Owners of in-ground pools want the floor, slopes and walls cleaned without a hose or a mains lead in the water. They need a cordless robotic pool cleaner: one person carries it to the pool, lets it sink, and later lifts it out, empties it and sets it to charge. It must loosen settled dirt and algae, collect leaves and sand, and offer a finer stage for silt. Owners empty it at the poolside with wet hands and no tools. Worn running parts should be renewable at home or in a small workshop.

It works in chlorinated or salt water at 5 to 35 °C, beside swimmers' steps and drain covers, and may lie in full sun. Charging must need no bare contacts.

The buyer makes domestic water appliances. It has moulding, machining, sheet metal, casting, finishing and electronics lines, a tool room, and the trade's usual suppliers of motors, cells, seals, textiles and hardware. It wants units that can be tested before final assembly.

| Need | Target or limit |
|---|---|
| Volume | 40,000 a year |
| Surfaces | floor, slopes, vertical walls of wet tile or plaster |
| Running time | 3 h per charge |
| Supply (existing battery platform) | 21.6 V nominal, 75 W mean draw |
| Voltage in the water | 30 V d.c. at most (IEC 60364-7-702) |
| Depth and sealing | 3 m, IP68 |
| Size, all features | 540 × 470 × 270 mm at most |
| Dry mass | 12.5 kg at most |
| Dirt space, any filter fitted | 3.5 litres at least |
| Flow, clean coarse filter | 350 L/min at least |
| Retention | 0.2 mm; 5 µm over repeated passes with the finer stage |
| Travel | 0.2 m/s at least |
| Lifting load by hand | 220 N |
| Recharge | 6 h at most |

## Design

## What the brief turns into

Three hours at 75 W take 225 Wh, so the pack is 21.6 V, 10.4 Ah. At 3 m the water presses with 29 kPa. The hard case is the vertical wall: the robot must weigh almost nothing under water, yet be pressed on hard enough for its drive to grip.

## Staying on a vertical wall

The pieces add up to about 10.5 kg and displace about 10.2 litres, 1.2 of them foam floats. That leaves (10.48 − 10.2) × 9.81 ≈ 3 N to carry. Suction under the belly is estimated at 3 N. Alone, at a friction of 0.7, it holds 2.1 N, which is too little. So the pumps blow upward through the top, and the jets press the robot on. With the fine filter in, 185 L/min through each 67 mm duct gives ρQ²/A = 2.7 N, or 5.4 N for two. Less 0.5 N for the brush tips, the grip is (5.4 + 3 − 0.5) × 0.7 ≈ 5.5 N against 3 N.

| Choice | Taken | Alternative, and why it loses |
|---|---|---|
| Running gear | two 40 mm tracks on wheels 346 mm apart | Four wheels: the inlet's rim is 6 mm off the floor, so a convex break of about 4.5° grounds it with nothing there to pull |
| Brush drive | from the track wheels | Two more gear motors: 1 kg in the same housing sinks the robot by 10 N and needs a litre more foam |
| Pumps | two, turning opposite ways | One of equal area needs a 95 mm duct on the centre line, where the controls sit |
| Dry space | one housing for motors, pack and board | Separate pods: a joint for each, and power leads through the water |
| Emptying | basket lifted out of the top | A belly door: the user must turn 11 kg over |

## One ring gear for track and brushes

Each front wheel has a 68-tooth internal ring, module 1.5. A 14-tooth pinion on the motor shaft drives it at 4.86:1, so 170 rpm becomes 35 rpm. With 44 track teeth to a turn of the wheel, at 8.64 mm pitch, that is 0.22 m/s. The rings in all four wheels turn the brush pinions back up to 170 rpm. Each brush is split in the middle, so each half follows its own track in a turn.

The motor gives 0.7 N m, or 3.4 N m at the wheel; I count on 3. Track tension costs 50 N × 0.2 × 15.5 mm = 0.16 N m at each of two wheels. Wall load and water drag take about 0.25 N m. Some 2.4 N m remain, 0.25 N m for each brush half. At the 7 N m peak the pinion tooth carries 137 N and about 137 / (7.3 × 1.5 × 0.28) = 45 MPa. That is acceptable in acetal for short stalls only. The current limit sets this peak but not its length, so the controller must also time stalls out.

The motor sits 40.5 mm off the wheel's axis, which leaves room for a fixed stub axle. At most 166 N of track pull on a 30 mm lever, with the gear's push on a 17 mm one, stresses its 26 mm tube to about 6 MPa. The wheel turns on a keyed HDPE sleeve, which is the wear part. The track is moulded 0.4% short and stretched on, so it needs no tensioner.

## Keeping 225 Wh dry

The housing measures 137 × 260 mm inside its flange. Outside pressure puts 0.029 × 137 × 260 ≈ 1.03 kN on the lid and closes it on its gasket, a 3 mm cord squeezed to 2.4 mm. Four shafts leave through double-lip seals. The moulded wall needs 0.7° of draft, so a wedge squares each drive motor to its gear. A relief vent lets out the gas of a failing cell.

## From belly slot to jets

Brushes sweep dirt to a slot with a 24 × 153 mm throat. At 420 L/min the water passes it at 1.9 m/s. It lifts a silicone flap, enters the basket, passes the mesh and leaves through the ducts. The flap falls shut when the pumps stop. A collar with foam seals closes the space between chassis and deck, so the pumps draw nearly all their water through the inlet while the basket's cover is on.

Each 65 mm impeller runs with about 1 mm of tip clearance. I estimate 210 L/min against 3 kPa at 2,800 rpm and 0.085 N m; the motor is rated at 0.095 N m. Vanes on the housing centre each duct on its impeller.

The fine filter leaves four windows open as a bypass. A clogged mat alone then cannot starve the jets and drop the robot off the wall. Leaves on the mesh there still can, so the controller must sense it and leave the wall. The price is that only part of the water is finely filtered at each pass.

## Materials and processes

At 40,000 a year, moulds suit nearly every shape. They ask for draft, even walls and few slides.

| Pieces | Material | Process |
|---|---|---|
| Chassis, shell, collar, brush cores | ABS; shell painted | injection moulding |
| Fascia, side covers, rear lip, lid button | ASA, for sunlight | injection moulding |
| Top panel, lid, handle grip and liner | PC-ABS | injection moulding |
| Control panel, light guide, rings | PC | injection moulding |
| Housing halves | PBT-GF30 V0 | injection moulding, slides at the seal seats |
| Wheels, pinions, brush hangers | acetal | injection moulding |
| Tracks, brush sleeves | TPU | injection moulding, tracks as endless loops |
| Basket, filter frame; impellers | PP; PP-GF30 | injection moulding |
| Keys, housing gasket, drain flaps, buffer | silicone | pressed |
| Floats | closed-cell foam | bead moulding |
| Flat seals, mesh, mats, inlet flap | foam, polyester, felt, silicone | die cutting |
| Brush shafts | stainless steel 316 | sawn from hexagon bar, turned |

Motors, pack, charging receiver, sensors, shaft seals, bushes, sockets and screws are bought.

## Leads that may be cut

Motor and battery leads stay inside the housing. Eight potted M8 sockets in its lid serve the sensors, controls and charging coil, so a cut lead lets no water in. The coil's socket has three pins and the others four, so they cannot be swapped. Outside electronics other than the charging coil run on a current-limited 3.3 V supply.

## Building and servicing

The housing is closed and leak-tested first, then screwed into the chassis. The collar and the two upper floats follow, then the upper body on its service loops. Brushes, pinions, wheels and tracks go on from outside. The wheel caps' chamfered noses stretch the tracks as they go in. Covers, basket and lid come last.

The owner lifts out the basket. A workshop takes off a side cover to renew track, sleeve or wheel, and slides worn brush sleeves off their splines.

## Check against the brief

| Target | Verdict |
|---|---|
| 40,000 a year | To be tested with the moulds: the brush sleeves alone come to 640,000 |
| Floor, slopes, walls | Missed on walls if a robot reaches the rated 11.0 kg with the present floats: 5.5 N of grip against 8 N. At the pieces' 10.5 kg to be tested, walls being the hardest: 5.5 N of grip against 3 N. Without belly suction it is 3.4 N. About 0.4 kg of sand in the basket uses up the 2.5 N to spare, so walls must be cleaned first or the jets strengthened |
| 3 h | To be tested: 225 Wh / 75 W = 3.0 h, with no reserve for ageing, so the draw must fall or the pack grow |
| 21.6 V, 75 W | Voltage met. Draw to be tested: the pumps take about 62 W at 80% motor efficiency, which leaves 13 W for electronics and two 20 W drives. If these average more, the pumps must slow down |
| 30 V d.c. | Met: 25.2 V fully charged |
| 3 m, IP68 | To be tested on housing and seals. Water presses the power key with 2.8 N; its switch needs 4.9 N |
| Size | Met: 487 × 420 × 245 mm against 540 × 470 × 270 mm |
| 12.5 kg | Met: 11.0 kg |
| 3.5 litres | Met: about 3.9 litres inside the fine filter |
| 350 L/min | To be tested: 420 estimated. A cover that fitted only the fine filter's frame would be 10 mm too small for the basket's opening, and with that frame out part of the water would come in round the lid instead of through the inlet. So the cover, 120 × 285 mm, seats on the basket's own rim as well, and notches round the handle's lugs keep it there. Before release the flow through the inlet must be measured with the frame out too |
| Retention | 0.2 mm met by the 180 µm mesh over the basket's windows. Fine stage to be tested: 3 µm mat with bypass |
| 0.2 m/s | To be tested: 0.22 m/s at the rated 170 rpm, but a nearly empty pack may turn the motors more slowly. They must be ordered to hold 154 rpm at its cut-off voltage |
| 220 N lift | To be tested on the shell's band. The two front posts take 108 N each, about 3 MPa under the screw heads |
| Recharge in 6 h | To be tested: 10.4 Ah / 2.5 A = 4.2 h, plus the final taper |
| No bare contacts | Met: a potted coil charges through the closed rear pad and the shell above it |
| Wet hands, no tools | No tools: a button frees the lid, a bail lifts the basket. Wet grip to be tested |
| Dirt and algae | Loosening to be tested with the brushes |
| Chlorine, salt | Missed by the latch spring: its 304 steel pits and must become 316. Acetal to be aged at 35 °C |
| Full sun | Not shown: the pack's heat must be worked out, and the bare ABS, PC-ABS and PC pieces outside need UV-stable grades |
| Steps, drain covers | To be tested at both: a drain cover over 6 mm proud can ground the inlet's rim, which must then be raised |

The weakest point is trim. The rated 11.0 kg allows 0.5 kg over the sum of the pieces. If all of that came without added volume, the robot would weigh 8 N under water and slide off the wall. Float volume must be set on the first complete units. That may take up to 0.6 litre more foam, and room for it has to be found above the centre of mass. The model does not yet include this: it still has floats of the estimated volume.

design.py (build123d, millimetres) builds the pieces and their assembly, and ends with product, the parts list, where each made piece names the folder of its shop programs. Its other words: bodies: what moves as one, the first standing still; joins: how the copies of a body hold; joints: a tree, each at 0 in the pose drawn; after: joints that move first; holds_by: the pair that keeps a setting, or hand, or load; stops: copies that meet at the end of a range; couples: gears, screws, belts and cables; followers: pushed along until they touch; rolls: how it runs on the floor; springs: their two ends; cables: drawn only; order: each copy with the way it comes from, and how far; show: about six seconds of the product at work; comes_out: pulls right out; along: threaded on before the wire is fixed; bends: pressed aside as the other moves; yearly: how many are made in a year; spec: the ratings, loads, sizes and flows of such a product; drives: what moves each axis. Part 1 of 4:

FILE: design.py
"""Cordless tracked pool cleaner. Front at -x, left flank at -y, floor at z = 0."""

import math
from functools import cache

from build123d import *


SIDES = (-1, 1)
DRAFT = 1
FINE_DRAFT = 0.6
SEAM = 0.6

# Thread-forming screws, ISO 7049: thread, pilot hole, clearance hole, boss
ST29, ST35, ST42 = (2.9, 2.3, 3.3, 6.2), (3.5, 2.8, 3.9, 7.4), (4.2, 3.3, 4.6, 8.6)
PILOT, CLEAR, BOSS = 1, 2, 3

# Running gear
AXLE_X, AXLE_Z = 173, 65
TRACK_Y, TRACK_WIDTH = 162, 40
BELT_IN, BELT_OUT, CLEAT_HEIGHT, CLEATS = 59, 62, 3, 55
WHEEL_TEETH, TRACK_TEETH, TOOTH_WIDTH = 44, 124, 33.5  # one pitch, 8.64 on the fitted belt's middle line
TRACK_SPAN = 2 * AXLE_X - 2.2  # moulded 0.4% short and stretched on, for 25 N in each run
WHEEL_Y, WHEEL_HUB, WHEEL_RIM_R = 161, 31, 56
STUB_D, STUB_END, STUB_KEY, CAP_D, CAP_THICK = 26, 182.4, 3.6, 31, 2.5
MODULE, RING_TEETH, PINION_TEETH, GEAR_FACE = 1.5, 68, 14, 8
MESH = MODULE * (RING_TEETH - PINION_TEETH) / 2
PINION_Y, PINION_HUB = 135.5, 29
BUSH_BORE, BUSH_D, BUSH_LENGTH, BUSH_FLANGE = 14, 16, 12, 22  # flanged plain bush 14 x 16 x 12
BUSH_Y = PINION_Y + PINION_HUB - 1.4
SHAFT_END, HEX_AF, JOURNAL_D, JOURNAL = 147, 8, 6, 13
BRUSH_DIP = 40
BRUSH_X = AXLE_X + MESH * math.cos(math.radians(BRUSH_DIP))
BRUSH_Z = AXLE_Z - MESH * math.sin(math.radians(BRUSH_DIP))
BRUSH_R = BRUSH_Z + 0.2  # the soft tips are drawn that far into the floor, which they sweep without lifting the tracks
DRUM_D, FIN_ROWS, SPLINES = 46, 14, 9
FIN_TWIST = 2 * 360 / SPLINES - 3 * 360 / FIN_ROWS  # what the rows gain from sleeve to sleeve, each set two splines further on
SLEEVE, SLEEVES, BRUSH_Y = 35, 4, 4.5
CORE_D, CORE_WALL, CORE_FLANGE, CORE_WEB, SPLINE = 40, 1.6, 1.5, 9.5, (2.2, 1.3)
COVER_Y, COVER_R, COVER_FACE_R, COVER_RISE = 200, 57.8, 47, 10
RING_R, DISC_R, HOOK_R = 45, 33, 25
CLIP_X, CLIP_WIDTH, CLIP_SPAN = 98, 14, 20
SIDE_FLOAT_X, SIDE_FLOAT, FLOAT_PEG, FLOAT_PEG_X = -10, (150, 40, 36), (8, 16), 50

# Chassis
TUB_WALL, TUB_Y, BELLY_Z, RIM_R, RIM_Y = 3, 149, 18, 59, 160.5
HOOD_EDGE_Z, FENDER_Z, FENDER_Y = 78, 133, 175
BROW_X, BROW_LEAN, BROW_Y, BROW_R = 222, 13, 147, 16
INLET_MOUTH, INLET_THROAT, INLET_WIDTH, INLET_LIP, SPOUT_TOP = (22, 60), (35, 59), 157, 11, 40
FIN_PITCH, FLOOR_EYE, LABEL, SILL = 46, (-82, 70), (-134, -108, 67), (-103, 152, 119, 147)
DRAINS = [(-127, 122), (127, 69)]  # the rear pair empties the tub as it hangs by its handle
HOOD_VENTS = ((179, 22), (179, 84))  # let the air out of the brush hoods
SHELL_POSTS, POST_D, POST_FOOT, POST_TOP = ((-180, 126), (179, 124)), 16.4, AXLE_Z + RIM_R - 3.2, 188
LUG_X, LUG_Z, FASCIA_LUGS, PAD_LUG = 191.5, 131, (62, 105), 46
HANGER_SCREW, HANGER_BOSS, EYE_SCREW, EYE_SEAT = (142, 10), 12.4, 14, 29

# Upper body. Rows of the hull: x, half width of the flank, shoulder y and z, crown z
SKIN = 2.8
HULL = [(-230, 171, 141, 183, 198), (-184, 177, 156, 205.5, 221), (-138, 180, 162, 220, 232.5), (-92, 181.5, 163.5, 225, 238),
        (-46, 182, 164, 226.5, 241.5), (0, 182, 164, 226.5, 243), (46, 181.5, 164, 224, 241), (92, 180.5, 163, 219, 235.5),
        (138, 179, 161, 212, 226.5), (184, 175.5, 156, 206, 221), (230, 168, 146, 206, 229)]
SHOULDER, SHOULDER_CROWN, FLARE, SKIRT_Z = 8, 0.3, 5, 137  # the shoulder is a facet: its legs, and how far it is crowned
# Bowed end walls: height, then points from the centre line outward
NOSE_LOW = (95, [(-214, 0), (-207, 82), (-197, 130), (-184, 158), (-162, 176), (-138, 198)])
NOSE_CREASE = (148, [(-221, 0), (-213, 82), (-202, 130), (-187, 158), (-162, 176), (-138, 198)])
NOSE_HIGH = (250, [(-197, 0), (-193, 82), (-188, 126), (-181, 151), (-160, 168), (-136, 190)])
NOSE_FOOT = (95, [(-233.5, 0), (-223.5, 82), (-209.5, 132), (-190, 161.5), (-163, 180), (-139, 202)])
# The facet along the front of the handle band: its lower edge, and how far it leans back
FACET_EDGE, FACET_LEAN = [(-207, 0, 208.5), (-201.5, 82, 206.5), (-196, 120, 204), (-187, 150, 202), (-166, 171, 202), (-142, 193, 202)], 1
TAIL = [(95, [(220, 0), (217, 80), (212, 135), (206, 165), (196, 182), (178, 192), (140, 200)]),
        (250, [(197, 0), (193, 65), (187, 105), (180, 126), (170, 140), (152, 150), (115, 159)])]
BAND_EDGE = [(-150, 0), (-148, 60), (-143, 110), (-138, 138), (-130, 154.5), (-100, 185)]
LID_EDGE = [(165, 0), (164, 55), (160, 106), (154.5, 138), (148, 152.5), (120, 185)]
SEAM_LINE = [(-170, 230.3), (67, 181), (190, 227)]
SPLIT_X, NOTCH_X, NOTCH_Y = -4, 6, 46
LIP_Y, LIP_Z, LIP_SCREWS = 106, 206, [(182, -70), (182, 0), (182, 70)]
LIP_PITCH, LIP_GROOVE, LIP_GROOVE_END, LIP_SLOT = 7, 2, 192, 48
FRONT_DECK, REAR_DECK, DECK_STEP_X, DECK_Y, LEDGE_Y = 203, 190, -17, 156, 148
VENTS = ((-163, 98), (187, 118))
DECK_BLEED = (-97, 80)  # lets out the air that the pump ducts trap under the deck
SENSORS, SENSOR_Z, SENSOR_OFFSET = ((-110.5, -1), (133, -1), (-110.5, 1)), 164, 9.5
BEZEL_LENGTH, BEZEL_WIDTH, SENSOR_D, SENSOR_SEAT = 46, 27, 18, 4.5
PAD_Y, PAD_Z, PAD_X = 62, (115, 141), 206
COIL, COIL_Z, COIL_STRAP = (80, 50, 12), 149.5, 1.5
CHANNEL_Y, CHANNEL_R, CHANNEL_FLOOR = 57, 6.5, [(-180, 205.3), (-149, 206.3), (-120, 210.5), (-90, 223.5), (-64, 235), (-42, 241), (-20, 244.5)]
POD_X, POD_Y, POD_R, VISOR_X, VISOR_R, VISOR_Z = -112, 39, 24, -116, 17, 232.5
# The handle mouth: its sill, its half width there, the splay of its sides and the radius between them
MOUTH_Z, MOUTH_Y, MOUTH_SPLAY, MOUTH_R = 163, 99, 0.62, 20
# Rings of its trim: how far in at the sides, how far in at the sill, how far behind the fascia's face
TRIM_DEPTH, TRIM_CREST = 17, -3
TRIM_OUTSIDE = [(11, 10, TRIM_CREST), (7, 6.3, TRIM_CREST), (0, 0, -0.9), (0, 0, -0.1), (7.1, 5.2, -0.1), (16.5, 7.9, TRIM_DEPTH), (22, 12, TRIM_DEPTH)]
TRIM_FLARE = [(6.3, 7, -7), (20.9, 10.4, TRIM_DEPTH + 2)]
# The arch of the band over the mouth, as y and z, and the plan of the joint between trim and liner
MOUTH_ARCH, MOUTH_BACK = [(0, 207), (82, 205), (108, 203), (125, 199.8)], [(-209.5, 0), (-204, 60), (-194.5, 94), (-185, 128), (-175, 154)]
# Levels of the bowl behind it: height, half width, rear end, slope of the wall
LINER = [(171.9, 76, -150, 5), (173.6, 85, -139, 20), (178, 91.5, -128, 40), (188, 99, -118, 56), (204, 110.5, -110.5, 58)]
LINER_X, LINER_WALL, FASCIA_TOP = -182, 2.4, 200.2
GRIP_X, GRIP_SCREWS, LINER_SCREWS = -174, (-72, -36, 0, 36, 72), ((-128, 92), (-164, 115))
GRILLE, GRILLE_RADII = [(-19, 64), (-19, 140), (-88, 139), (-123, 64)], (8, 8, 34, 7)
SCOOP, SCOOP_END, FRAME_DROP = [(-8.5, 1), (-6, 7), (-1.5, 12.5), (5, 18)], -67, 6  # levels of the dish: height over the crown, reach before the grille
GRILLE_EARS, GRILLE_WALL, EAR = ((-28, 55), (-110, 119)), 3.4, 2.5
SLATS, SLAT_Y, SLAT_PITCH, SLAT_CURL, SLAT_DROP = 5, 80, 11.8, 26, 8
SLAT = [(-8.6, -9.4), (-5.2, -2.8), (0.6, 0), (1.2, -1.1), (-3, -4.7), (-7.4, -10)]  # a slat's bowed back, then its hollow face
DIAL_X, DIAL_D, KEY_X, KEY_D, DIAL_EAR, DIAL_SEAM, LIGHT_R, LIGHT_ANGLE = -74, 66, -87, 24, (-43, 26), -79, 27.5, 90
MODE_KEY, MODE_KEY_D, MODE_SWITCH_HEIGHT = (-86, 20.5), 9, 2.5
KEY_BUTTON, KEY_GROOVE = 9, 13
KEY_BOARD_Z, KEY_BOARD_D, KEY_BOARD_SCREW, KEY_LEAD_X, SWITCH_HEIGHT = 222, 58, (6, 20), -62, 5
KEY_WEB_Z, KEY_WEB = 233, 0.6
BUTTON_X, BUTTON_D, BUTTON_TRAVEL, BUTTON_FLOOR, STEM_END = -13.5, 29, 3, 235, 212
EYE_Z, EYE_SCREW_Y, EYE_BACK = 140, 26, -192
HINGE_X, HINGE_Y, HINGE_Z, KNUCKLE, HINGE_SCREW = 154, 45, 215.5, 10, 11
LEAF_WIDTH, LEAF_THICK, LEAF_SCREWS, LEAF_END = 22, 3.6, (-20, -32), -37
LATCH_X, LATCH_Z, HOOK_Z, KEEPER_X, SPRING_X = 7, 204, 224, 7.5, -8
PIN_D, TONGUE, BLOCK_SCREW = 3, 6, 7.4
BUFFER_X, BUFFER_D, BUFFER_STEM, BUFFER_LENGTH, BUFFER_SEAT = 42, 9, 5.6, 16, 208.5

# Sealed housing and what it holds
BOX_X, BOX_LENGTH, BOX_WIDTH, BOX_R, BOX_WALL = -87, 137, 260, 7.2, 3.2
BOX_FLOOR, BOX_JOINT, BOX_ROOF, TOWER_TOP, FLANGE, LID_FLANGE = 34, 112, 132, 158, 11, 3.5
BOX_POSTS, TRAY_Z, TRAY_THICK = [(-113, 0), (-31, -40), (-31, 40)], 83, 2.5
BATTERY_X, BATTERY_TOP, BATTERY, BATTERY_PAD = -72, 81, (70, 224, 40), (56, 136, 3)
END_PAD, BATTERY_RIB = (44, 20, 3), 15
BOARD_X, BOARD_Z, BOARD, BOARD_R, BOARD_HOLES = -71, 92, (88, 148, 1.6), 3, (76, 136)
BATTERY_PLUG, MOTOR_PLUGS = (-96, -67), [(x, side * y) for x, y in ((-110, 30), (-50, 68.5)) for side in SIDES]
MOTOR_X, MOTOR_FACE, MOTOR_PAD, MOTOR_D, MOTOR_LENGTH, MOTOR_PCD = MESH - AXLE_X, 123.6, 129.8, 36, 94, 28
PUMP, PUMP_FACE, PUMP_SCREWS, PUMP_D, PUMP_LENGTH = (-57, 100), 145, (48, 24), 40, 55
SEAL_D, SEAL_WIDTH, CORD = 16, 7, 3  # the seals' rubber jackets are 0.15 to 0.3 over the bore until pressed in
DUCT_D, DUCT_Z, IMPELLER_Z, IMPELLER_HEIGHT = 67, 182, 184, 14
VANE_ANGLE, VANE_R, VANE_THICK, VANE_FINGER = 34, (30, 39.5), 2.8, 8  # four vanes on each pump's tower
DUCT_SEAT_D, DUCT_SEAT_Z, DUCT_SEAT_LEAD = DUCT_D + 2 * SKIN - 0.3, DUCT_Z - 0.8, 12  # the cone between their fingers
HUB_SEAT, HUB_BORE, HUB_FLAT = 5, 5, 4.5
BLADES, BLADE_PITCH, BLADE_SWEEP, BLADE_LEAD = 4, 36, 70, 15  # at 2800 rpm and 0.085 N m: 210 L/min against 3 kPa
GUARD_SPOKES, GUARD_RING, GUARD_HUB, GUARD_HEIGHT = 8, 42, 14, 3.5
GUARD_RIB, GUARD_RIB_SUNK = (4.2, 2.4), 4  # on the grille's rear wall, under its middle slat
SOCKETS, RELIEF_VENT = [(x, y) for x in (-95, -60) for y in (-45, -15, 15, 45)], (-36, 15)
PANEL_WALL, SOCKET_TAIL, PLUG_TOP = 2, 11, 29

# Filter basket, 5 litres
BASKET_X, BASKET_LENGTH, BASKET_WIDTH, BASKET_FLOOR, BASKET_WALL, BASKET_RIM = 77, 122, 280, 32, 2.2, 2.5
CHIMNEY_TOP, FLAP_SCREW, MESH_THICK, MAT_THICK = 58, (70, 50), 0.3, 5
BASKET_KEY_Y, BASKET_KEY_REACH, GUIDE_Y, GASKET_Z, GASKET_THICK = 60.5, 67, 105, 30, 3
COVER_VENT_D, COVER_VENTS = 5, (35, 75, 115, 134)
BAIL_Z, BAIL_REACH, BAIL_BAR, BAIL_Y, BAIL_PIN, BAIL_LUG = 198.5, 68.1, 7.6, 143.3, 12, 2.6


def both(points):
    """Each point and its mirror image across the centre line."""
    return [(x, side * y) for x, y in points for side in SIDES]


def post(d, z0, z1, at=(0, 0), draft=FINE_DRAFT):
    """A round boss or core pin: d across at z0, narrowing toward z1."""
    base = Plane((*at, z0), x_dir=(1, 0, 0), z_dir=(0, 0, z1 - z0))
    if not draft:
        return Solid.make_cylinder(d / 2, abs(z1 - z0), base)
    return Solid.make_cone(d / 2, d / 2 - abs(z1 - z0) * math.tan(math.radians(draft)), abs(z1 - z0), base)


def boss(screw, root, tip, at):
    """A screw boss that has its nominal size at the tip."""
    return post(screw[BOSS], tip, root, at, -FINE_DRAFT)


def pilot(screw, mouth, floor, at):
    return post(screw[PILOT] + 0.1, mouth, floor, at, 0.55)


def hole(screw, z0, z1, at):
    return post(screw[CLEAR], z0, z1, at, 0)


def drawn(face, z0, z1, draft=DRAFT):
    """An outline at z0, drawn toward z1 and narrowing by the draft."""
    if z1 < z0:
        return drawn(face, -z0, -z1, draft).mirror(Plane.XY)
    face = Pos(0, 0, z0) * (face if face.normal_at().Z > 0 else -face)
    return Solid.extrude_taper(face, (0, 0, z1 - z0), draft) if draft else Solid.extrude(face, (0, 0, z1 - z0))


def outline(points, radius=0):
    face = Face(Wire.make_polygon([(*p, 0) for p in points]))
    return face.fillet_2d(radius, face.vertices()) if radius else face


def slab(length, width, z0, z1, at=(0, 0), radius=0, draft=DRAFT):
    """A rectangular pad, rib or pocket: length by width at z0, narrowing toward z1."""
    corners = [(at[0] + i * length / 2, at[1] + j * width / 2) for i, j in ((-1, -1), (1, -1), (1, 1), (-1, 1))]
    return drawn(outline(corners, radius), z0, z1, draft)


def oval(span, radius, at=(0, 0)):
    with BuildSketch() as shape:
        with Locations(at):
            SlotCenterToCenter(span, 2 * radius)
    return shape.face()


def tab(start, end, width, z0, z1):
    """A flat ear with round ends between two points."""
    way = Vector(end) - Vector(start)
    return Pos(*((Vector(start) + Vector(end)) / 2)) * Rot(Z=math.degrees(math.atan2(way.Y, way.X))) * drawn(oval(way.length, width / 2), z0, z1, 0)


def across(profile, y0, y1, radius=0):
    """A side profile, given as (x, z) points, run from y0 to y1."""
    return Solid.extrude(Plane.XZ.offset(-y0) * outline(profile, radius), (0, y1 - y0, 0))


def along(profile, x0, x1, radius=0):
    """A cross profile, given as (y, z) points, run from x0 to x1."""
    return Solid.extrude(Plane.YZ.offset(x0) * outline(profile, radius), (x1 - x0, 0, 0))


def flank(side, x=0, y=0, z=AXLE_Z):
    """A frame whose z points out of that side."""
    return Plane((x, side * y, z), x_dir=(1, 0, 0), z_dir=(0, side, 0)).location


def end(way, y, z):
    """A frame whose z points out of the front (-1) or the rear (1)."""
    return Plane((0, y, z), x_dir=(0, 1, 0), z_dir=(way, 0, 0)).location


def polar(radius, degrees):
    return radius * math.cos(math.radians(degrees)), radius * math.sin(math.radians(degrees))


def shifted(points, by):
    """An open line of points, moved sideways to its right."""
    moved = []
    for k, point in enumerate(points):
        way = (Vector(points[min(k + 1, len(points) - 1)]) - Vector(points[max(k - 1, 0)])).normalized()
        moved.append((point[0] + by * way.Y, point[1] - by * way.X))
    return moved


def inset(points, by):
    """A convex polygon, shrunk."""
    face = outline(points)
    return Face(face.outer_wire().offset_2d(-by, Kind.INTERSECTION)) if by else face


def rounded(face, radius):
    return face.fillet_2d(radius, face.vertices())


def bowed_plan(points, radii, by=0):
    """A convex polygon with a radius of its own at each corner, shrunk."""
    face = inset(points, by)
    for point, radius in zip(points, radii):
        face = face.fillet_2d(radius - by, [face.vertices().sort_by_distance((*point, 0))[0]])
    return face


def mirrored(half):
    """Points that run back along the right side: first their images on the left, and round the rear to the front again."""
    return [*((x, -y) for x, y in half if y), *half[::-1]]


# ---------------------------------------------------------------- the skin

def hull_section(x, flank_y, shoulder_y, shoulder_z, crown_z, wall, steep):
    corner = Vector(x, shoulder_y - 0.8 * wall, shoulder_z - wall * steep)
    crown, waist, blend = crown_z - wall * steep, Vector(x, flank_y - 1.02 * wall, SKIRT_Z + 11), SHOULDER - 0.4 * wall
    up = (corner - waist).normalized()
    edge_y = corner.Y - blend
    sag = (crown - corner.Z) * (edge_y / corner.Y) ** 2
    eave, turn = Vector(x, edge_y, crown - sag), corner - up * blend
    facet = (turn + eave) / 2 * (1 - SHOULDER_CROWN) + corner * SHOULDER_CROWN
    hem, foot = Vector(x, waist.Y + FLARE, SKIRT_Z + 1.5 - wall / 3), Vector(x, waist.Y + FLARE + 1, 85 - wall)
    half = [(foot, hem), (hem, waist - up * 7, waist), (waist, turn), (turn, facet, eave)]
    other = [[Vector(x, -p.Y, p.Z) for p in run[::-1]] for run in half[::-1]]
    runs = [*half, (eave, Vector(x, 0, crown + sag), other[0][0]), *other, (other[-1][-1], foot)]
    return Wire([Edge.make_line(*run) if len(run) == 2 else Edge.make_bezier(*run) for run in runs])


@cache
def hull(wall=0.0):
    """Flanks, shoulders and crown, that far under the outer face."""
    slopes = [(HULL[min(k + 1, len(HULL) - 1)][4] - HULL[max(k - 1, 0)][4]) / (HULL[2][0] - HULL[0][0]) for k in range(len(HULL))]
    return Solid.make_loft([hull_section(*row, wall, math.hypot(1, slope)) for row, slope in zip(HULL, slopes)])


def bowed(levels, wall, reach):
    """All that lies behind a bowed wall, as far as x = reach."""
    wires = []
    for z, half in levels:
        points = shifted([(x, -y) for x, y in half[:0:-1]] + half, math.copysign(1, reach) * wall)
        (x, y), far = points[-1], 230
        rim = [(x, y, z), (x + math.copysign(40, reach), far, z), (reach, far, z), (reach, -far, z), (x + math.copysign(40, reach), -far, z), (x, -y, z)]
        wires.append(Wire([Edge.make_spline([(*p, z) for p in points]), *(Edge.make_line(a, b) for a, b in zip(rim, rim[1:]))]))
    return Solid.make_loft(wires, ruled=True)


@cache
def nose(wall=0.0):
    return bowed([NOSE_LOW, NOSE_CREASE, NOSE_HIGH], wall, 260)


def tail(wall=0.0):
    return bowed(TAIL, wall, -260)


def hatch(gap, draft=0.0, rear_gap=0.0):
    """The plan of the opening between the handle band and the rear lip."""
    levels = lambda edge, z0, z1: [(z, [(x + way * draft * math.copysign(1, x), y) for x, y in edge]) for z, way in ((z0, -1), (z1, 1))]
    return bowed(levels(BAND_EDGE, 160, 270), gap, 270) & bowed(levels(LID_EDGE, 165, 275), gap + rear_gap, -270)


def under_seam(lift, y0=-240, y1=240):
    """All under the pointed seam that runs along both flanks."""
    line = shifted(SEAM_LINE, -lift)
    profile = outline([*line, (280, line[-1][1]), (280, 60), (-280, 60), (-280, line[0][1])])
    profile = profile.fillet_2d(28 - lift, [profile.vertices().sort_by_distance((*line[1], 0))[0]])
    return Solid.extrude(Plane.XZ.offset(-y0) * profile, (0, y1 - y0, 0))


@cache
def well(wall):
    """The sunken decks under the top panel, lid and lip, grown by a wall."""
    with BuildPart() as ledge:
        add(under_seam(-wall, 100, 240))
        add(slab(600, 200, 50, 260, (0, LEDGE_Y + wall + 97.5)), mode=Mode.INTERSECT)
    with BuildPart() as sunk:
        add(hatch(-wall, 1.0))
        add([ledge.part, ledge.part.mirror(Plane.XZ)], mode=Mode.SUBTRACT)
        add(slab(600, 2 * (DECK_Y - wall) + 1.5, 150, REAR_DECK - wall), mode=Mode.SUBTRACT)
        add(slab(300, 2 * (DECK_Y - wall) + 1.5, 150, FRONT_DECK - wall, (DECK_STEP_X - wall - 149, 0)), mode=Mode.SUBTRACT)
        add(slab(120, 2 * (LIP_Y + wall) + 1, 250, LIP_Z - wall, (200, 0)))
    return sunk.part


@cache
def on_hull(x, y):
    """Height of the crown."""
    return max(point.Z for point, _ in hull().find_intersection_points(Axis((x, y, 300), (0, 0, -1))))


@cache
def on_nose(y, z):
    """Where the fascia's face lies."""
    return min(point.X for point, _ in nose().find_intersection_points(Axis((-300, y, z), (1, 0, 0))))


@cache
def sensor_seat(x, side):
    """The frame of a bezel on the flank."""
    point, normal = max(hull().find_intersection_points(Axis((x, 0, SENSOR_Z), (0, side, 0))), key=lambda hit: side * hit[0].Y)
    return Plane(point, x_dir=Vector(1, 0, 0) - normal * normal.X, z_dir=normal).location


def pad_outline(gap):
    low, high = PAD_Z
    return [(-PAD_Y - gap - 10, low - 27), (PAD_Y + gap + 10, low - 27), (PAD_Y + gap - 10, high + gap), (-PAD_Y - gap + 10, high + gap)]


def under_skirt():
    """All under the shell's lower edge, which follows the tracks and the rear hood."""
    with BuildPart() as low:
        with BuildSketch(Plane.XZ):
            with BuildLine():
                Polyline((222, 100), (290, 100), (290, 40), (-290, 40), (-290, SKIRT_Z), (AXLE_X, SKIRT_Z))
                Spline((AXLE_X, SKIRT_Z), (193, 133), (206, 122), (222, 100), tangents=((1, 0), (0.55, -0.83)))
            make_face()
        extrude(amount=250, both=True)
        add(along(pad_outline(0.5), 200, 280, 4))
    return low.part


def sensor_windows():
    span = BEZEL_LENGTH - BEZEL_WIDTH
    return [flank(side, x, z=SENSOR_Z - 0.3) * drawn(oval(span, BEZEL_WIDTH / 2 - 1.3), 160, 200, 0) for x, side in SENSORS]


def under_arch(lift):
    """All under the band's edge over the handle mouth."""
    half = [(y, z + lift) for y, z in MOUTH_ARCH]
    with BuildSketch(Plane.YZ.offset(-225)) as arch:
        with BuildLine():
            edge = Spline(*((-y, z) for y, z in half[:0:-1]), *half)
            Polyline(edge @ 1, (half[-1][0], 150), (-half[-1][0], 150), edge @ 0)
        make_face()
    return Solid.extrude(arch.sketch.face(), (40, 0, 0.5))


def behind_trim(gap):
    """The joint leans forward, so that the liner comes down behind the trim."""
    return bowed([(z, [(x + way * 2.7, y) for x, y in MOUTH_BACK]) for z, way in ((140, 1), (230, -1))], gap, 260)


@cache
def shell_form():
    """The shell's outside, before it is hollowed."""
    with BuildPart() as form:
        add(hull())
        add(tail(), mode=Mode.INTERSECT)
        add(bowed([NOSE_FOOT, NOSE_HIGH], -0.3, 260), mode=Mode.INTERSECT)
        add(bowed([(level, [(x + FACET_LEAN * (level - z), y) for x, y, z in FACET_EDGE]) for level in (80, 255)], 0, 260), mode=Mode.INTERSECT)
        add(well(0), mode=Mode.SUBTRACT)
    return form.part


@cache
def shell_room():
    with BuildPart() as room:
        add(hull(SKIN))
        add(tail(SKIN), mode=Mode.INTERSECT)
        add(well(SKIN), mode=Mode.SUBTRACT)
        with BuildPart(mode=Mode.SUBTRACT):  # the band's front turns down, flush with the fascia
            add(slab(80, 400, FASCIA_TOP + SEAM + 0.1, 245, (-200, 0), 0, 0))
            add(nose(SKIN - 0.3), mode=Mode.SUBTRACT)
        add([under_skirt(), under_arch(0)])
    return room.part


def shell_inside():
    """Screw bosses with their pilot holes, and the pump ducts, still solid."""
    under = FRONT_DECK - SKIN
    seats = [(ST42, POST_TOP, at) for at in both(SHELL_POSTS)] + [(ST35, under, at) for at in both(LINER_SCREWS[1:])]
    seats += [(ST35, under + 6, (GRIP_X, y)) for y in GRIP_SCREWS]
    with BuildPart() as bosses:
        add([boss(screw, 235, z, at) for screw, z, at in seats])
        add(hull(SKIN / 2), mode=Mode.INTERSECT)
        add([post(DUCT_D + 2 * SKIN, under + 1, DUCT_Z, at) for at in both([PUMP])])
        add([pilot(screw, z - 1, on_hull(*at) - SKIN - 1, at) for screw, z, at in seats], mode=Mode.SUBTRACT)
    return bosses.part


def duct_bores():
    return [post(DUCT_D + 0.4, FRONT_DECK + 1, DUCT_Z - 2, at) for at in both([PUMP])]


def shell_openings():
    """Basket well and its key notches, handle mouth, pump bores, vents, room for the gland and screw holes, all along z."""
    cuts = [slab(BASKET_LENGTH + 2, BASKET_WIDTH + 2, REAR_DECK + 1, REAR_DECK - 6, (BASKET_X, 0), 12),
            slab(33, 2 * CHANNEL_Y - 8, FRONT_DECK + 1, FRONT_DECK - 6, (POD_X - 16.5, 0), 5),
            post(19, FRONT_DECK + 1, FRONT_DECK - 6, (KEY_LEAD_X, 0), 0)]
    cuts += duct_bores() + [post(2.5, FRONT_DECK + 1, FRONT_DECK - 6, at, 0) for at in both([DECK_BLEED])]
    cuts += [slab(10, 6.4, REAR_DECK + 1, REAR_DECK - 6, at, 1.5) for at in both([(BASKET_X - BASKET_KEY_REACH + 4, BASKET_KEY_Y)])]
    cuts += [slab(1.5, 8, 240, 204, at, 0, 0) for at in both(VENTS)]
    cuts += [hole(ST35, FRONT_DECK + 1, FRONT_DECK - 6, at) for at in both([*GRILLE_EARS, LINER_SCREWS[0], DIAL_EAR])]
    cuts += [hole(ST29, LIP_Z + 1, LIP_Z - 6, at) for at in LIP_SCREWS]
    cuts += [hole(ST29, REAR_DECK + 1, REAR_DECK - 6, at) for at in block_screws()]
    return cuts


def block_screws():
    blocks = [(*at, HINGE_SCREW) for at in both([(HINGE_X, HINGE_Y)])] + [(LATCH_X, 0, BLOCK_SCREW)]
    return [(x - 1, y + side * half) for x, y, half in blocks for side in SIDES]


def spring_peg():
    return post(4, REAR_DECK - 1, REAR_DECK + 3, (SPRING_X, 0), 5)


def make_shell():
    with BuildPart() as shell:
        add(shell_form())
        add(shell_room(), mode=Mode.SUBTRACT)
        add([shell_inside(), spring_peg()])
        add(shell_openings(), mode=Mode.SUBTRACT)
        add(sensor_windows(), mode=Mode.SUBTRACT)
    return shell.part


def before_split(gap):
    """All in front of the stepped seam between top panel and lid."""
    half = [(NOTCH_X + gap, NOTCH_Y - 8 + gap / 2), (SPLIT_X + gap, NOTCH_Y + gap / 2), (SPLIT_X + gap, 220), (-250, 220)]
    return drawn(outline(half + [(x, -y) for x, y in half[::-1]]), 100, 280, 0)


@cache
def cover_room():
    """What lies under the top panel and the lid."""
    with BuildPart() as room:
        add(hull(SKIN))
        add(under_seam(SEAM))
    return room.part


@cache
def lid_form():
    with BuildPart() as form:
        add(hull())
        add(hatch(SEAM, -0.7, 1), mode=Mode.INTERSECT)
        add(before_split(SEAM), mode=Mode.SUBTRACT)
    return form.part


def keeper_window():
    return slab(12, TONGUE + 2, HOOK_Z - 0.2, HOOK_Z + 8, (KEEPER_X, 0), 0, 0)


def lid_inside():
    """Ribs, the keeper of the latch, the socket of the buffer and the bosses of the hinge leaves."""
    seats = [(HINGE_X + dx, side * HINGE_Y) for dx in LEAF_SCREWS for side in SIDES]
    with BuildPart() as inside:
        add([slab(110, 1.9, 245, 205, (72, y), 0, 0.5) for y in (-115, -75, -25, 25, 75, 115)])
        add([slab(56, 1.9, 245, 205, at, 0, 0.5) for at in both([(HINGE_X + LEAF_SCREWS[0] - 28, HINGE_Y)])])
        add(hull(SKIN + 6), mode=Mode.SUBTRACT)
        add(slab(3, 20, 245, HOOK_Z - 4, (KEEPER_X + 1.3, 0), 0, 0.6))
        add([boss(ST29, 240, HINGE_Z, at) for at in seats] + [post(BUFFER_D, BUFFER_SEAT, 250, (BUFFER_X, 0), -FINE_DRAFT)])
        add(hull(SKIN / 2), mode=Mode.INTERSECT)
        add([pilot(ST29, HINGE_Z - 1, on_hull(*at) - SKIN - 0.6, at) for at in seats], mode=Mode.SUBTRACT)
        add(post(BUFFER_STEM, BUFFER_SEAT - 1, on_hull(BUFFER_X, 0) - SKIN - 0.6, (BUFFER_X, 0)), mode=Mode.SUBTRACT)
    return inside.part


def make_lid():
    with BuildPart() as lid:
        add(lid_form())
        add(cover_room(), mode=Mode.SUBTRACT)
        add(lid_inside())
        add(keeper_window(), mode=Mode.SUBTRACT)
    return lid.part


def channel(wall):
    """A trough that sweeps down on both sides of the control pod into the handle mouth, coved into its walls and into the pod's foot."""
    floor, pod = shifted(CHANNEL_FLOOR, wall), [(POD_X, POD_Y), (10, POD_Y + 7)]
    with BuildPart() as cut:
        with BuildSketch(Plane.XZ.offset(-80)):
            with BuildLine():
                Spline(*floor)
                Polyline(floor[-1], (floor[-1][0], 262), (floor[0][0], 262), floor[0])
            make_face()
        extrude(amount=160, dir=(0, -1, 0))
        add(slab(260, 2 * (CHANNEL_Y + wall) + 10, 270, 195, (-100, 0), 0, 6), mode=Mode.INTERSECT)
        add(drawn(rounded(inset(mirrored(pod), wall - 0.4), POD_R - wall), 195, 265, 3), mode=Mode.SUBTRACT)
        bed = max(cut.faces().filter_by(GeomType.EXTRUSION), key=lambda face: face.area)
        fillet([edge for edge in bed.edges() if floor[0][0] + 1 < edge.center().X < floor[-1][0] - 1], CHANNEL_R + wall)
    return cut.part


def visor():
    """The pod's top, which stands out over its front."""
    with BuildPart() as top:
        add(drawn(bowed_plan(mirrored([(VISOR_X, POD_Y), (-70, POD_Y)]), (VISOR_R, 3, 3, VISOR_R)), 222, 250, 3))
        add(across([(VISOR_X - 2, VISOR_Z), (-60, VISOR_Z - 4), (-60, 255), (VISOR_X - 2, 255)], -50, 50), mode=Mode.INTERSECT)
    return top.part


def button_cup(wall):
    return post(BUTTON_D + 2.4 + 2 * wall, 250, BUTTON_FLOOR - wall, (BUTTON_X, 0), 3)


@cache
def grille_front():
    """A frame on the crown over the middle of the right grille's front edge: x points back into the grille, y along that edge."""
    outer, inner = (Vector(x, y, on_hull(x, y) + lift) for (x, y), lift in zip(GRILLE[2:], (1.5, -0.5)))
    along_edge, middle = (outer - inner).normalized(), (outer + inner) / 2
    normal = (Vector(*PUMP, on_hull(*PUMP)) - middle).cross(along_edge)
    return Plane(middle, x_dir=along_edge.cross(normal), z_dir=normal)


def scoop(wall):
    """The dish that sweeps down to the front of each grille."""
    (outer_x, outer_y), (inner_x, inner_y), crown, levels = *GRILLE[2:], grille_front(), []
    for height, reach in SCOOP:
        side = inner_y + 2.6 - 0.16 * height
        plan = [(-48, side + 2), (-48, outer_y - 3), (outer_x - 0.8 * reach, outer_y + 0.35 * reach), (inner_x + 1.5 - 1.25 * reach, side)]
        laid = [tuple(crown.to_local_coords(Vector(x, y, on_hull(x, y))))[:2] for x, y in plan]
        levels.append((crown * Pos(0, 0, height - 0.9 * wall) * bowed_plan(laid, (6, 6, 34, 8), -0.8 * wall)).outer_wire())
    dish = Solid.make_loft(levels) & slab(200, 400, 260, 205, (SCOOP_END - 100, 0), 0, 4)
    return [dish, dish.mirror(Plane.XZ)]


@cache
def panel_form():
    with BuildPart() as form:
        add(hull())
        add(hatch(SEAM, -0.7), mode=Mode.INTERSECT)
        add(before_split(-SEAM), mode=Mode.INTERSECT)
        add([channel(0) - visor(), button_cup(0), *scoop(0)], mode=Mode.SUBTRACT)
    return form.part


@cache
def panel_room():
    with BuildPart() as room:
        add(hull(SKIN))
        add([channel(SKIN), button_cup(2), *scoop(SKIN)], mode=Mode.SUBTRACT)
        add(under_seam(SEAM, LEDGE_Y, 240))
        add(under_seam(SEAM, -240, -LEDGE_Y))
    return room.part


def panel_inside():
    seats = [(FRONT_DECK + EAR, at) for at in both([*GRILLE_EARS, DIAL_EAR])] + [(FRONT_DECK, at) for at in both(LINER_SCREWS[:1])]
    with BuildPart() as inside:
        add([boss(ST35, 250, z, at) for z, at in seats])
        add(hull(SKIN / 2), mode=Mode.INTERSECT)
        add(scoop(SKIN / 2), mode=Mode.SUBTRACT)
        add(post(11.8, BUTTON_FLOOR - 1, STEM_END, (BUTTON_X, 0)))
        add([pilot(ST35, z - 1, on_hull(*at) - SKIN - 3.2, at) for z, at in seats], mode=Mode.SUBTRACT)
    return inside.part


def grille_plan(by):
    return bowed_plan(GRILLE, GRILLE_RADII, by)


def stem_bore():
    return post(8.1, BUTTON_FLOOR + 1, STEM_END - 1, (BUTTON_X, 0))


def panel_openings():
    window, mouth = drawn(grille_plan(-0.25), 260, 212, FINE_DRAFT), slab(70, 2 * POD_Y + 14, 215, 195, (POD_X - 43, 0), 10)
    return [window, window.mirror(Plane.XZ), mouth, post(DIAL_D + 1.2, 260, 215, (DIAL_X, 0)), stem_bore()]


def make_top_panel():
    with BuildPart() as panel:
        add(panel_form())
        add(panel_room(), mode=Mode.SUBTRACT)
        add(panel_inside())
        add(panel_openings(), mode=Mode.SUBTRACT)
    return panel.part


@cache
def lip_form():
    with BuildPart() as form:
        add(hull(-0.3))
        add(tail(-3.5), mode=Mode.INTERSECT)
        add(slab(90, 2 * (LIP_Y - SEAM), LIP_Z - 5, 250, (195, 0), 0, 0.7), mode=Mode.INTERSECT)
        fillet(max(form.edges().filter_by(lambda e: e.center().Z > 215), key=lambda e: e.center().X), 4)
        add([hatch(0, 1.0), slab(6, LIP_SLOT, 230, LIP_Z - 6, (LID_EDGE[0][0] - 1.5, 0), 1)], mode=Mode.SUBTRACT)
        with BuildPart(mode=Mode.SUBTRACT):  # fine slanted ribbing
            add([Pos(LIP_GROOVE_END, LIP_PITCH * k) * Rot(Z=45) * slab(56, LIP_GROOVE, LIP_Z, 230, (-28, 0), 0, 0) for k in range(-14, 20)])
            add(hull(), mode=Mode.SUBTRACT)
    return form.part


@cache
def lip_room():
    with BuildPart() as room:
        add(hull(SKIN - 0.3))
        add(tail(SKIN - 3.5), mode=Mode.INTERSECT)
        add(slab(520, 500, 60, LIP_Z, draft=0))
    return room.part


def lip_inside():
    with BuildPart() as inside:
        add([boss(ST29, 235, LIP_Z, at) for at in LIP_SCREWS])
        add(hull(SKIN / 2), mode=Mode.INTERSECT)
        add([pilot(ST29, LIP_Z - 1, on_hull(*at) - SKIN - 0.5, at) for at in LIP_SCREWS], mode=Mode.SUBTRACT)
    return inside.part


def make_rear_lip():
    with BuildPart() as lip:
        add(lip_form())
        add(lip_room(), mode=Mode.SUBTRACT)
        add(lip_inside())
    return lip.part


def mouth_ring(side, sill, depth, flat=None):
    """The outline of the handle mouth, that far inside its outer edge and behind the fascia's face, or on the plane x = flat."""
    low, high = [(MOUTH_Y - side + MOUTH_SPLAY * (z - MOUTH_Z), z) for z in (MOUTH_Z + sill, 232 - sill)]
    face = bowed_plan([(-low[0], low[1]), low, high, (-high[0], high[1])], [MOUTH_R - 0.3 * (side + sill)] * 2)
    runs = [[edge @ (k / 6) for k in range(7)] for edge in face.outer_wire().order_edges()]
    return Wire([Edge.make_spline([(flat or on_nose(round(p.X, 6), round(p.Y, 6)) + depth, p.X, p.Y) for p in run], parameters=list(range(7))) for run in runs])


def funnel(rings):
    """The room within rings of the handle mouth; it runs on straight, before the first and behind the last."""
    return Solid.make_loft([mouth_ring(*rings[0], -250), *(mouth_ring(*ring) for ring in rings), mouth_ring(*rings[-1], -150)], ruled=True)


def eye_recess(wall):
    """The scoop of the front sensor."""
    corners = [(-51 - wall, 96), (51 + wall, 96), (33 + wall, 153 + wall), (-33 - wall, 153 + wall)]
    with BuildPart() as cut:
        add(Plane.YZ * drawn(outline(corners, 7 + wall), -226, -190, 6))
        add(across([(-230, 100), (-219 + 1.2 * wall, 104), (-204 + wall, 131 - wall / 3), (-204 + wall, 170), (-230, 170)], -70, 70), mode=Mode.INTERSECT)
    return cut.part


@cache
def fascia_form():
    with BuildPart() as form:
        add(nose())
        add(hull(SKIN + 0.4), mode=Mode.INTERSECT)
        add(across([(-250, 96), (-130, 96), (-130, FASCIA_TOP + 0.7), (-250, FASCIA_TOP - 0.7)], -210, 210), mode=Mode.INTERSECT)
        add(eye_recess(0), mode=Mode.SUBTRACT)
    return form.part


@cache
def fascia_room():
    with BuildPart() as room:
        add(nose(SKIN))
        add(eye_recess(SKIN - 0.3), mode=Mode.SUBTRACT)
        add(flank(1, -AXLE_X) * post(2 * RIM_R + 1.2, -240, 240, draft=0))
        for side in SIDES:
            add(flank(side, -AXLE_X) * Rot(Z=-4 * side) * drawn(oval(2 * AXLE_X, 68, (AXLE_X, 0)), RIM_Y - 1, 235, 0))
    return room.part


def fascia_inside():
    seats = [(ST35, LUG_X, side * y, LUG_Z) for y in FASCIA_LUGS for side in SIDES]
    with BuildPart() as inside:
        add([end(-1, y, z) * boss(screw, 230, x, (0, 0)) for screw, x, y, z in seats])
        add(nose(SKIN / 2), mode=Mode.INTERSECT)
        add([end(-1, y, z) * pilot(screw, x - 1, x + (18 if abs(y) < 80 else 11), (0, 0)) for screw, x, y, z in seats], mode=Mode.SUBTRACT)
        for side in SIDES:
            add(end(-1, side * EYE_SCREW_Y, EYE_Z) * boss(ST29, 203, -EYE_BACK, (0, 0)))
            add(end(-1, side * EYE_SCREW_Y, EYE_Z) * pilot(ST29, -EYE_BACK - 1, 201, (0, 0)), mode=Mode.SUBTRACT)
    return inside.part


def fascia_openings():
    seat = funnel([(side - 0.9, sill - 0.35, depth - 1.2) for side, sill, depth in TRIM_OUTSIDE[4:6]])
    return [seat, end(-1, 0, EYE_Z) * slab(38, 19, 195, 212, radius=2, draft=0), *(end(-1, side * 82, 160.5) * slab(9, 1.4, 200, 230, draft=0) for side in SIDES)]


def make_fascia():
    with BuildPart() as fascia:
        add(fascia_form())
        add(fascia_room(), mode=Mode.SUBTRACT)
        add(fascia_inside())
        add(fascia_openings(), mode=Mode.SUBTRACT)
    return fascia.part


def make_handle_trim():
    """A broad bevel that lies on the fascia, a crest, and a flare that runs in to the liner."""
    with BuildPart() as trim:
        add(funnel(TRIM_OUTSIDE))
        add([funnel(TRIM_FLARE), behind_trim(0)], mode=Mode.SUBTRACT)
        add(under_arch(-0.3), mode=Mode.INTERSECT)
    return trim.part


# ---------------------------------------------------------------- fittings of the upper body

def louvre(k, section):
    """A section across, run along the top of that slat: it follows the crown, and curls down into the front of the frame."""
    (outer_x, outer_y), (inner_x, inner_y), y, places = *GRILLE[2:], SLAT_Y + k * SLAT_PITCH, []
    front = inner_x + (outer_x - inner_x) * (y - inner_y) / (outer_y - inner_y) + GRILLE_WALL
    for step in range(13):
        x = front - 9 + (GRILLE[0][0] + 11 - front) * step / 12
        places.append(Pos(x, y, on_hull(x, y) - 0.4 - SLAT_DROP * max(1 - (x - front) / SLAT_CURL, 0) ** 2))
    return Solid.make_loft([(at * (Plane.YZ * section)).outer_wire() for at in places])


def grille_tube(wall):
    return drawn(grille_plan(wall), FRONT_DECK - 0.5 * bool(wall), 250, 0.7)


@cache
def make_right_grille():
    with BuildSketch() as slat:
        with BuildLine():
            ThreePointArc(*SLAT[:3])
            Line(*SLAT[2:4])
            ThreePointArc(*SLAT[3:])
            Line(SLAT[-1], SLAT[0])
        make_face()
    with BuildPart() as curl:  # the frame's front dips into the scoop
        with BuildSketch(Plane.XZ):
            with BuildLine():
                ThreePointArc((-8, -1.6 * FRAME_DROP), (16, -0.2 * FRAME_DROP), (50, 3))
                Polyline((50, 3), (50, 20), (-8, 20), (-8, -1.6 * FRAME_DROP))
            make_face()
        extrude(amount=90, both=True)
    with BuildPart() as grille:
        add(grille_tube(0))
        add(grille_tube(GRILLE_WALL), mode=Mode.SUBTRACT)
        add(hull(-0.6), mode=Mode.INTERSECT)
        add(grille_front() * curl.part, mode=Mode.SUBTRACT)
        with BuildPart(mode=Mode.ADD):
            add([louvre(k, slat.face()) for k in range(SLATS)])
            add(grille_tube(GRILLE_WALL / 2), mode=Mode.INTERSECT)
        rib = (GRILLE[0][0] - GRILLE_WALL, PUMP[1])  # it stands on the impeller guard's skirt, as the inner wall does, and keeps it in the duct
        add(slab(*GUARD_RIB, on_hull(*rib) - GUARD_RIB_SUNK, FRONT_DECK, rib, draft=FINE_DRAFT))
        add([tab(GRILLE_EARS[0], (-32, 60.9), 9, FRONT_DECK, FRONT_DECK + EAR), tab(GRILLE_EARS[1], (-101.5, 115), 9, FRONT_DECK, FRONT_DECK + EAR)])
        add([hole(ST35, FRONT_DECK - 1, FRONT_DECK + 4, at) for at in GRILLE_EARS], mode=Mode.SUBTRACT)
    return grille.part


def make_left_grille():
    with BuildPart() as grille:
        add(make_right_grille())
        mirror(about=Plane.XZ, mode=Mode.REPLACE)
    return grille.part

def make_impeller_guard():
    """A web of spokes under the louvres. Its skirt sits in the duct, and four long spokes lie on the deck, which is z = 0."""
    r, step = DUCT_D / 2, 360 / GUARD_SPOKES
    with BuildPart() as guard:
        add(post(DUCT_D + 0.45, 0, -5))
        add(post(DUCT_D - 4, 1, -6, draft=-FINE_DRAFT), mode=Mode.SUBTRACT)
        for outer, inner in ((DUCT_D - 2.6, DUCT_D - 5.4), (GUARD_RING + 1.4, GUARD_RING - 1.4)):
            with BuildPart(mode=Mode.ADD):
                add(post(outer, 0, GUARD_HEIGHT, draft=1))
                add(post(inner, -1, GUARD_HEIGHT + 1, draft=-1), mode=Mode.SUBTRACT)
        for k in range(GUARD_SPOKES):
            reach = r + 3.5 if k % 2 else r - 2
            add(Rot(Z=step * k) * slab(reach, 1.6, 0, GUARD_HEIGHT, (reach / 2, 0)))
        add(post(GUARD_HUB, 0, GUARD_HEIGHT + 1.5, draft=3))
        add(post(GUARD_HUB - 3, -1, GUARD_HEIGHT, draft=3), mode=Mode.SUBTRACT)
    return guard.part


def dial_top(depth):
    """All above the face of the control panel, which lies flat on the crown."""
    slope = (on_hull(DIAL_X + 25, 0) - on_hull(DIAL_X - 25, 0)) / 50
    return Plane((DIAL_X, 0, on_hull(DIAL_X, 0) - 0.5 - depth), x_dir=(1, 0, slope), z_dir=(-slope, 0, 1)) * slab(120, 120, 0, 40, draft=0)


def key_board_screws():
    return both([(DIAL_X + KEY_BOARD_SCREW[0], KEY_BOARD_SCREW[1])])


def dial_room(wall):
    with BuildPart() as room:
        add(post(DIAL_D + 0.6 - 2 * wall, FRONT_DECK - 1, 250, (DIAL_X, 0)))
        add(dial_top(wall), mode=Mode.SUBTRACT)
    return room.part


def light_arc(half, z0, z1):
    """A band over the mode lights, with round ends."""
    with BuildSketch() as band:
        with BuildLine(mode=Mode.PRIVATE) as path:
            CenterArc((DIAL_X, 0), LIGHT_R, -LIGHT_ANGLE, 2 * LIGHT_ANGLE)
        SlotArc(path.edge(), 2 * half)
    return drawn(band.face(), z0, z1)


def make_light_guide():
    foot = KEY_BOARD_Z + BOARD[2] + 3
    with BuildPart() as guide:
        add(light_arc(2.2, foot, 245))
        add(dial_top(2.4), mode=Mode.SUBTRACT)
        add(light_arc(1.5, foot + 1, 245))
        add(dial_top(0), mode=Mode.SUBTRACT)
    return guide.part


def make_control_panel():
    with BuildPart() as panel:
        add(post(DIAL_D + 0.6, FRONT_DECK, 250, (DIAL_X, 0)))
        add(dial_top(0), mode=Mode.SUBTRACT)
        add([tab(at, (DIAL_X + 23, math.copysign(19, at[1])), 9, FRONT_DECK, FRONT_DECK + EAR) for at in both([DIAL_EAR])])
        add(dial_room(2.4), mode=Mode.SUBTRACT)
        with BuildPart(mode=Mode.ADD):
            add([boss(ST29, 245, KEY_BOARD_Z + BOARD[2], at) for at in key_board_screws()])
            add(dial_top(1), mode=Mode.SUBTRACT)
        add([pilot(ST29, KEY_BOARD_Z, KEY_BOARD_Z + 12, at) for at in key_board_screws()], mode=Mode.SUBTRACT)
        add([hole(ST35, FRONT_DECK - 1, FRONT_DECK + 4, at) for at in both([DIAL_EAR])], mode=Mode.SUBTRACT)
        add([post(KEY_D, 225, 250, (KEY_X, 0), 0), light_arc(1.5, 232, 250), *(post(MODE_KEY_D, 225, 250, at, 0) for at in both([MODE_KEY]))], mode=Mode.SUBTRACT)
        with BuildPart(mode=Mode.SUBTRACT):  # seam between the key and the display
            add(slab(0.8, DIAL_D + 4, 225, 250, (DIAL_SEAM, 0), 0, 0))
            add(dial_top(0.4), mode=Mode.INTERSECT)
    return panel.part


def make_power_key():
    """Translucent, 60 Shore A: a ring that stands on the board, and a button on a thin web. 3 m of water press it with 2.8 N, and the switch takes 4.9."""
    foot, at = KEY_BOARD_Z + BOARD[2], (KEY_X, 0)
    with BuildPart() as key:
        add(post(KEY_D + 1.3, foot, 250, at, 1))  # seals like a bung, 0.4 a side over its bore
        add(dial_top(-0.8), mode=Mode.SUBTRACT)
        with BuildPart(mode=Mode.ADD):  # flange, caught between panel and board
            add(post(KEY_D + 3.6, foot, 250, at, 1))
            add(dial_top(2.2), mode=Mode.SUBTRACT)
        with BuildPart(mode=Mode.SUBTRACT):  # dished face
            add(post(KEY_D - 5, 225, 250, at, 0))
            add(dial_top(0), mode=Mode.INTERSECT)
        add([post(KEY_GROOVE + 4, foot - 1, KEY_WEB_Z, at, 2), post(KEY_GROOVE, KEY_WEB_Z + KEY_WEB, 250, at, -3)], mode=Mode.SUBTRACT)
        with BuildPart(mode=Mode.ADD):
            add(post(KEY_BUTTON, KEY_WEB_Z, 250, at, 3))
            add(dial_top(-1.2), mode=Mode.SUBTRACT)
        add(post(KEY_BUTTON, KEY_WEB_Z, foot + SWITCH_HEIGHT + 0.3, at, 10))  # plunger over a 6 x 6 x 5 tact switch
    return key.part


def make_mode_key():
    """60 Shore A, one on each side of the power key: a cup that stands on the board, and a plunger under its thin crown. 3 m of water press it with 1.3 N, and the switch takes 4."""
    foot, at = KEY_BOARD_Z + BOARD[2], (MODE_KEY[0], 0)
    with BuildPart() as key:
        add(post(MODE_KEY_D + 1, foot, 250, at, 1))  # seals like a bung, 0.3 a side over its bore
        add(dial_top(-0.4), mode=Mode.SUBTRACT)
        with BuildPart(mode=Mode.ADD):  # flange, caught between panel and board
            add(post(MODE_KEY_D + 3, foot, 250, at, 1))
            add(dial_top(2.2), mode=Mode.SUBTRACT)
        with BuildPart(mode=Mode.SUBTRACT):
            add(post(MODE_KEY_D - 1.4, foot - 1, 250, at, 1))
            add(dial_top(0.5), mode=Mode.SUBTRACT)
            add(post(3.2, foot + MODE_SWITCH_HEIGHT + 0.2, 245, at, -2), mode=Mode.SUBTRACT)
    return key.part


def make_panel_back():
    with BuildPart() as back:
        add(post(DIAL_D - 4.25, FRONT_DECK, FRONT_DECK + 6, (DIAL_X, 0)))
        add(post(DIAL_D - 8.3, FRONT_DECK + 7, FRONT_DECK + PANEL_WALL, (DIAL_X, 0), 1), mode=Mode.SUBTRACT)
        add([slab(*size, FRONT_DECK + 1, KEY_BOARD_Z - 0.1, (KEY_X, 0), 0, FINE_DRAFT) for size in ((12, 1.6), (1.6, 12))])  # backs the board under the key
        add(post(12.2, FRONT_DECK - 1, FRONT_DECK + 7, (KEY_LEAD_X, 0), 0), mode=Mode.SUBTRACT)  # for an M12 gland
    return back.part


def make_key_board():
    with BuildPart() as board:
        with BuildSketch():
            Circle(KEY_BOARD_D / 2)
            with Locations(*both([KEY_BOARD_SCREW])):
                Circle(1.6, mode=Mode.SUBTRACT)
        extrude(amount=BOARD[2])
    return board.part


def make_lid_button():
    at, rim = (BUTTON_X, 0), BUTTON_FLOOR + BUTTON_TRAVEL
    with BuildPart() as button:
        add(post(BUTTON_D, rim, rim + 6, at, 2))
        fillet(button.edges().group_by(Axis.Z)[-1], 1.2)
        add(post(BUTTON_D - 4, rim - 1, rim + 3.8, at, 2), mode=Mode.SUBTRACT)
        add(post(7.2, rim + 4.5, STEM_END, at))
        add(pilot(ST35, STEM_END - 1, rim + 2, at), mode=Mode.SUBTRACT)
    return button.part


def clevis(profile, tongue, outer, screw):
    """Two cheeks on a sole, with a pin's seat on the y axis and a screw in each."""
    foot = min(z for _, z in profile)
    with BuildPart() as block:
        with BuildSketch(Plane.XZ):
            with BuildLine():
                Polyline(*profile)
                ThreePointArc(profile[-1], (0, profile[0][0]), profile[0])
            make_face()
        extrude(amount=outer, both=True)
        add(along([(-outer - 0.1, foot - 1), (outer + 0.1, foot - 1), (outer - 0.25, 4), (-outer + 0.25, 4)], -12, 12), mode=Mode.INTERSECT)
        add([post(ST29[BOSS], foot, foot + 10, (-1, side * screw)) for side in SIDES])
        add(slab(30, tongue + 0.9, 4, foot + 2.5, draft=0.5), mode=Mode.SUBTRACT)
        add([pilot(ST29, foot - 1, foot + 8.5, (-1, side * screw)) for side in SIDES], mode=Mode.SUBTRACT)
        add(flank(1, z=0) * post(PIN_D - 0.1, -15, 15, draft=0), mode=Mode.SUBTRACT)
    return block.part


def hinge_notch(y0, y1):
    """Room for the lid's rear edge as it swings down."""
    return across([(3.3, -0.6), (0.5, -8), (0.5, -9.6), (3.6, -11.5)], y0, y1)


def make_hinge_block():
    """The leaf's tail stops on the web between the cheeks; the heel leans on the rear wall of the well."""
    foot = REAR_DECK - HINGE_Z
    with BuildPart() as block:
        add(clevis([(3.1, 0), (3.4, foot), (-7.6, foot), (-7.3, -5.5), (-3.1, 0)], KNUCKLE, KNUCKLE / 2 + 4.6, HINGE_SCREW))
        add([across([(-7.6, foot), (-3.3, foot), (-3.55, -5.5), (-7.3, -5.5)], -KNUCKLE / 2 - 2, KNUCKLE / 2 + 2), slab(14, 3.6, foot, -11.5, (2.5, 0), 0, FINE_DRAFT)])
        add(hinge_notch(-15, 15), mode=Mode.SUBTRACT)
    return block.part


def make_latch_block():
    foot = REAR_DECK - LATCH_Z
    return clevis([(3, 0), (3.3, foot), (-5, foot), (-3, 0)], TONGUE, BLOCK_SCREW + 3.4, BLOCK_SCREW)


def make_hinge_leaf():
    """A plate for the lid, an eye, and a tail that stops the lid past upright."""
    half = KNUCKLE / 2
    with BuildPart() as leaf:
        with BuildSketch(Plane.XZ):
            Circle(LEAF_THICK)
            Polygon((0, LEAF_THICK), (-15, 0), (-15, -LEAF_THICK), (0, -LEAF_THICK), (8.4, -2), (8.5, 0), (8.4, 1.2), align=None)
        extrude(amount=half, both=True)
        add(along([(-half, 0), (0.1 - half, -5), (half - 0.1, -5), (half, 0), (half - 0.1, 5), (0.1 - half, 5)], -20, 10), mode=Mode.INTERSECT)
        add(slab(-9 - LEAF_END, LEAF_WIDTH, 0, -LEAF_THICK, ((LEAF_END - 9) / 2, 0), 4))
        add([hole(ST29, -5, 1, (x, 0)) for x in LEAF_SCREWS], mode=Mode.SUBTRACT)
        add(flank(1, z=0) * post(PIN_D + 0.2, -half - 1, half + 1, draft=0), mode=Mode.SUBTRACT)
    return leaf.part


def make_lid_buffer():
    """40 Shore A. Squeezed by a quarter, it holds the basket down and lifts the lid's edge once the latch lets go."""
    r, stem = BUFFER_D / 2, BUFFER_STEM / 2 + 0.15
    with BuildPart() as buffer:
        with BuildSketch(Plane.XZ):
            Polygon((0, 8), (stem - 0.6, 8), (stem - 0.1, 7), (stem, 0), (r, 0), (r - 0.2, -BUFFER_LENGTH), (r - 1.8, -BUFFER_LENGTH), (r - 2, -2), (0, -2), align=None)
        revolve(axis=Axis.Z)
    return buffer.part


def make_latch():
    """Drawn with its pivot along z; y is up. The hook lies nearly over the pivot, so that friction and spring hold it against a pull on the lid."""
    hook, nose_x, top, reach = HOOK_Z - LATCH_Z, KEEPER_X + 1.8 - LATCH_X, STEM_END - 3.7 - LATCH_Z, BUTTON_X - 2.5 - LATCH_X
    with BuildPart() as latch:
        with BuildSketch():
            Circle(3.8)
            Polygon((reach, top), (reach, top - 3.6), (-1, top - 3.6), (-1, top), align=None)
            Polygon((-1.8, 0), (1.8, 0), (1.8, 5), (-0.2, 12), (-0.2, hook), (nose_x, hook), (nose_x, hook + 0.8), (-1.2, hook + 5.5), (-3.8, hook + 5.5), (-3.8, 11.5), (-1.8, 4.5), align=None)
            Circle(PIN_D / 2 + 0.1, mode=Mode.SUBTRACT)
        extrude(amount=TONGUE / 2, both=True)
        add(flank(-1, z=0) * post(3.8, 3 - top, 6 - top, (SPRING_X - LATCH_X, 0), 8))  # the spring's peg
    return latch.part


SPRING_D, SPRING_WIRE, SPRING_FITTED = 6, 0.6, STEM_END - 7.3 - REAR_DECK


def make_latch_spring():
    with BuildPart() as spring:
        with BuildSketch():
            Circle(SPRING_D / 2)
            Circle(SPRING_D / 2 - SPRING_WIRE, mode=Mode.SUBTRACT)
        extrude(amount=SPRING_FITTED)
    return spring.part


def liner_tub(wall):
    """The bowl behind the handle mouth, open to the front, that far under its inner face."""
    plans = []
    for z, half, rear, slope in LINER:
        out, sunk = polar(wall, slope)[::-1]
        half, rear, z = half + out, rear + out, z - sunk
        side = [(LINER_X + run * (rear - LINER_X), share * half) for run, share in ((0, 1), (0.3, 0.9), (0.65, 0.7), (0.95, 0.45), (1, 0))]
        back = Edge.make_spline([(*p, z) for p in mirrored(side)], [(1, 0, 0), (-1, 0, 0)], parameters=[0, 2, 5, 8, 13, 18, 21, 24, 26])
        plans.append(Wire([back, *Wire.make_polygon([(LINER_X, half, z), (-230, half, z), (-230, -half, z), (LINER_X, -half, z)], close=False).edges()]))
    return Solid.make_loft(plans)


def make_handle_liner():
    top = FRONT_DECK - SKIN
    with BuildPart() as liner:
        add(liner_tub(LINER_WALL))
        add(slab(600, 400, top, 150, draft=0), mode=Mode.INTERSECT)
        add([tab(at, (at[0] - 14, at[1] - math.copysign(22, at[1])), 10, top - EAR, top) for at in both(LINER_SCREWS)])
        add(liner_tub(0), mode=Mode.SUBTRACT)
        add(behind_trim(0.4), mode=Mode.INTERSECT)
        add([hole(ST35, top - 4, top + 1, at) for at in both(LINER_SCREWS)], mode=Mode.SUBTRACT)
    return liner.part
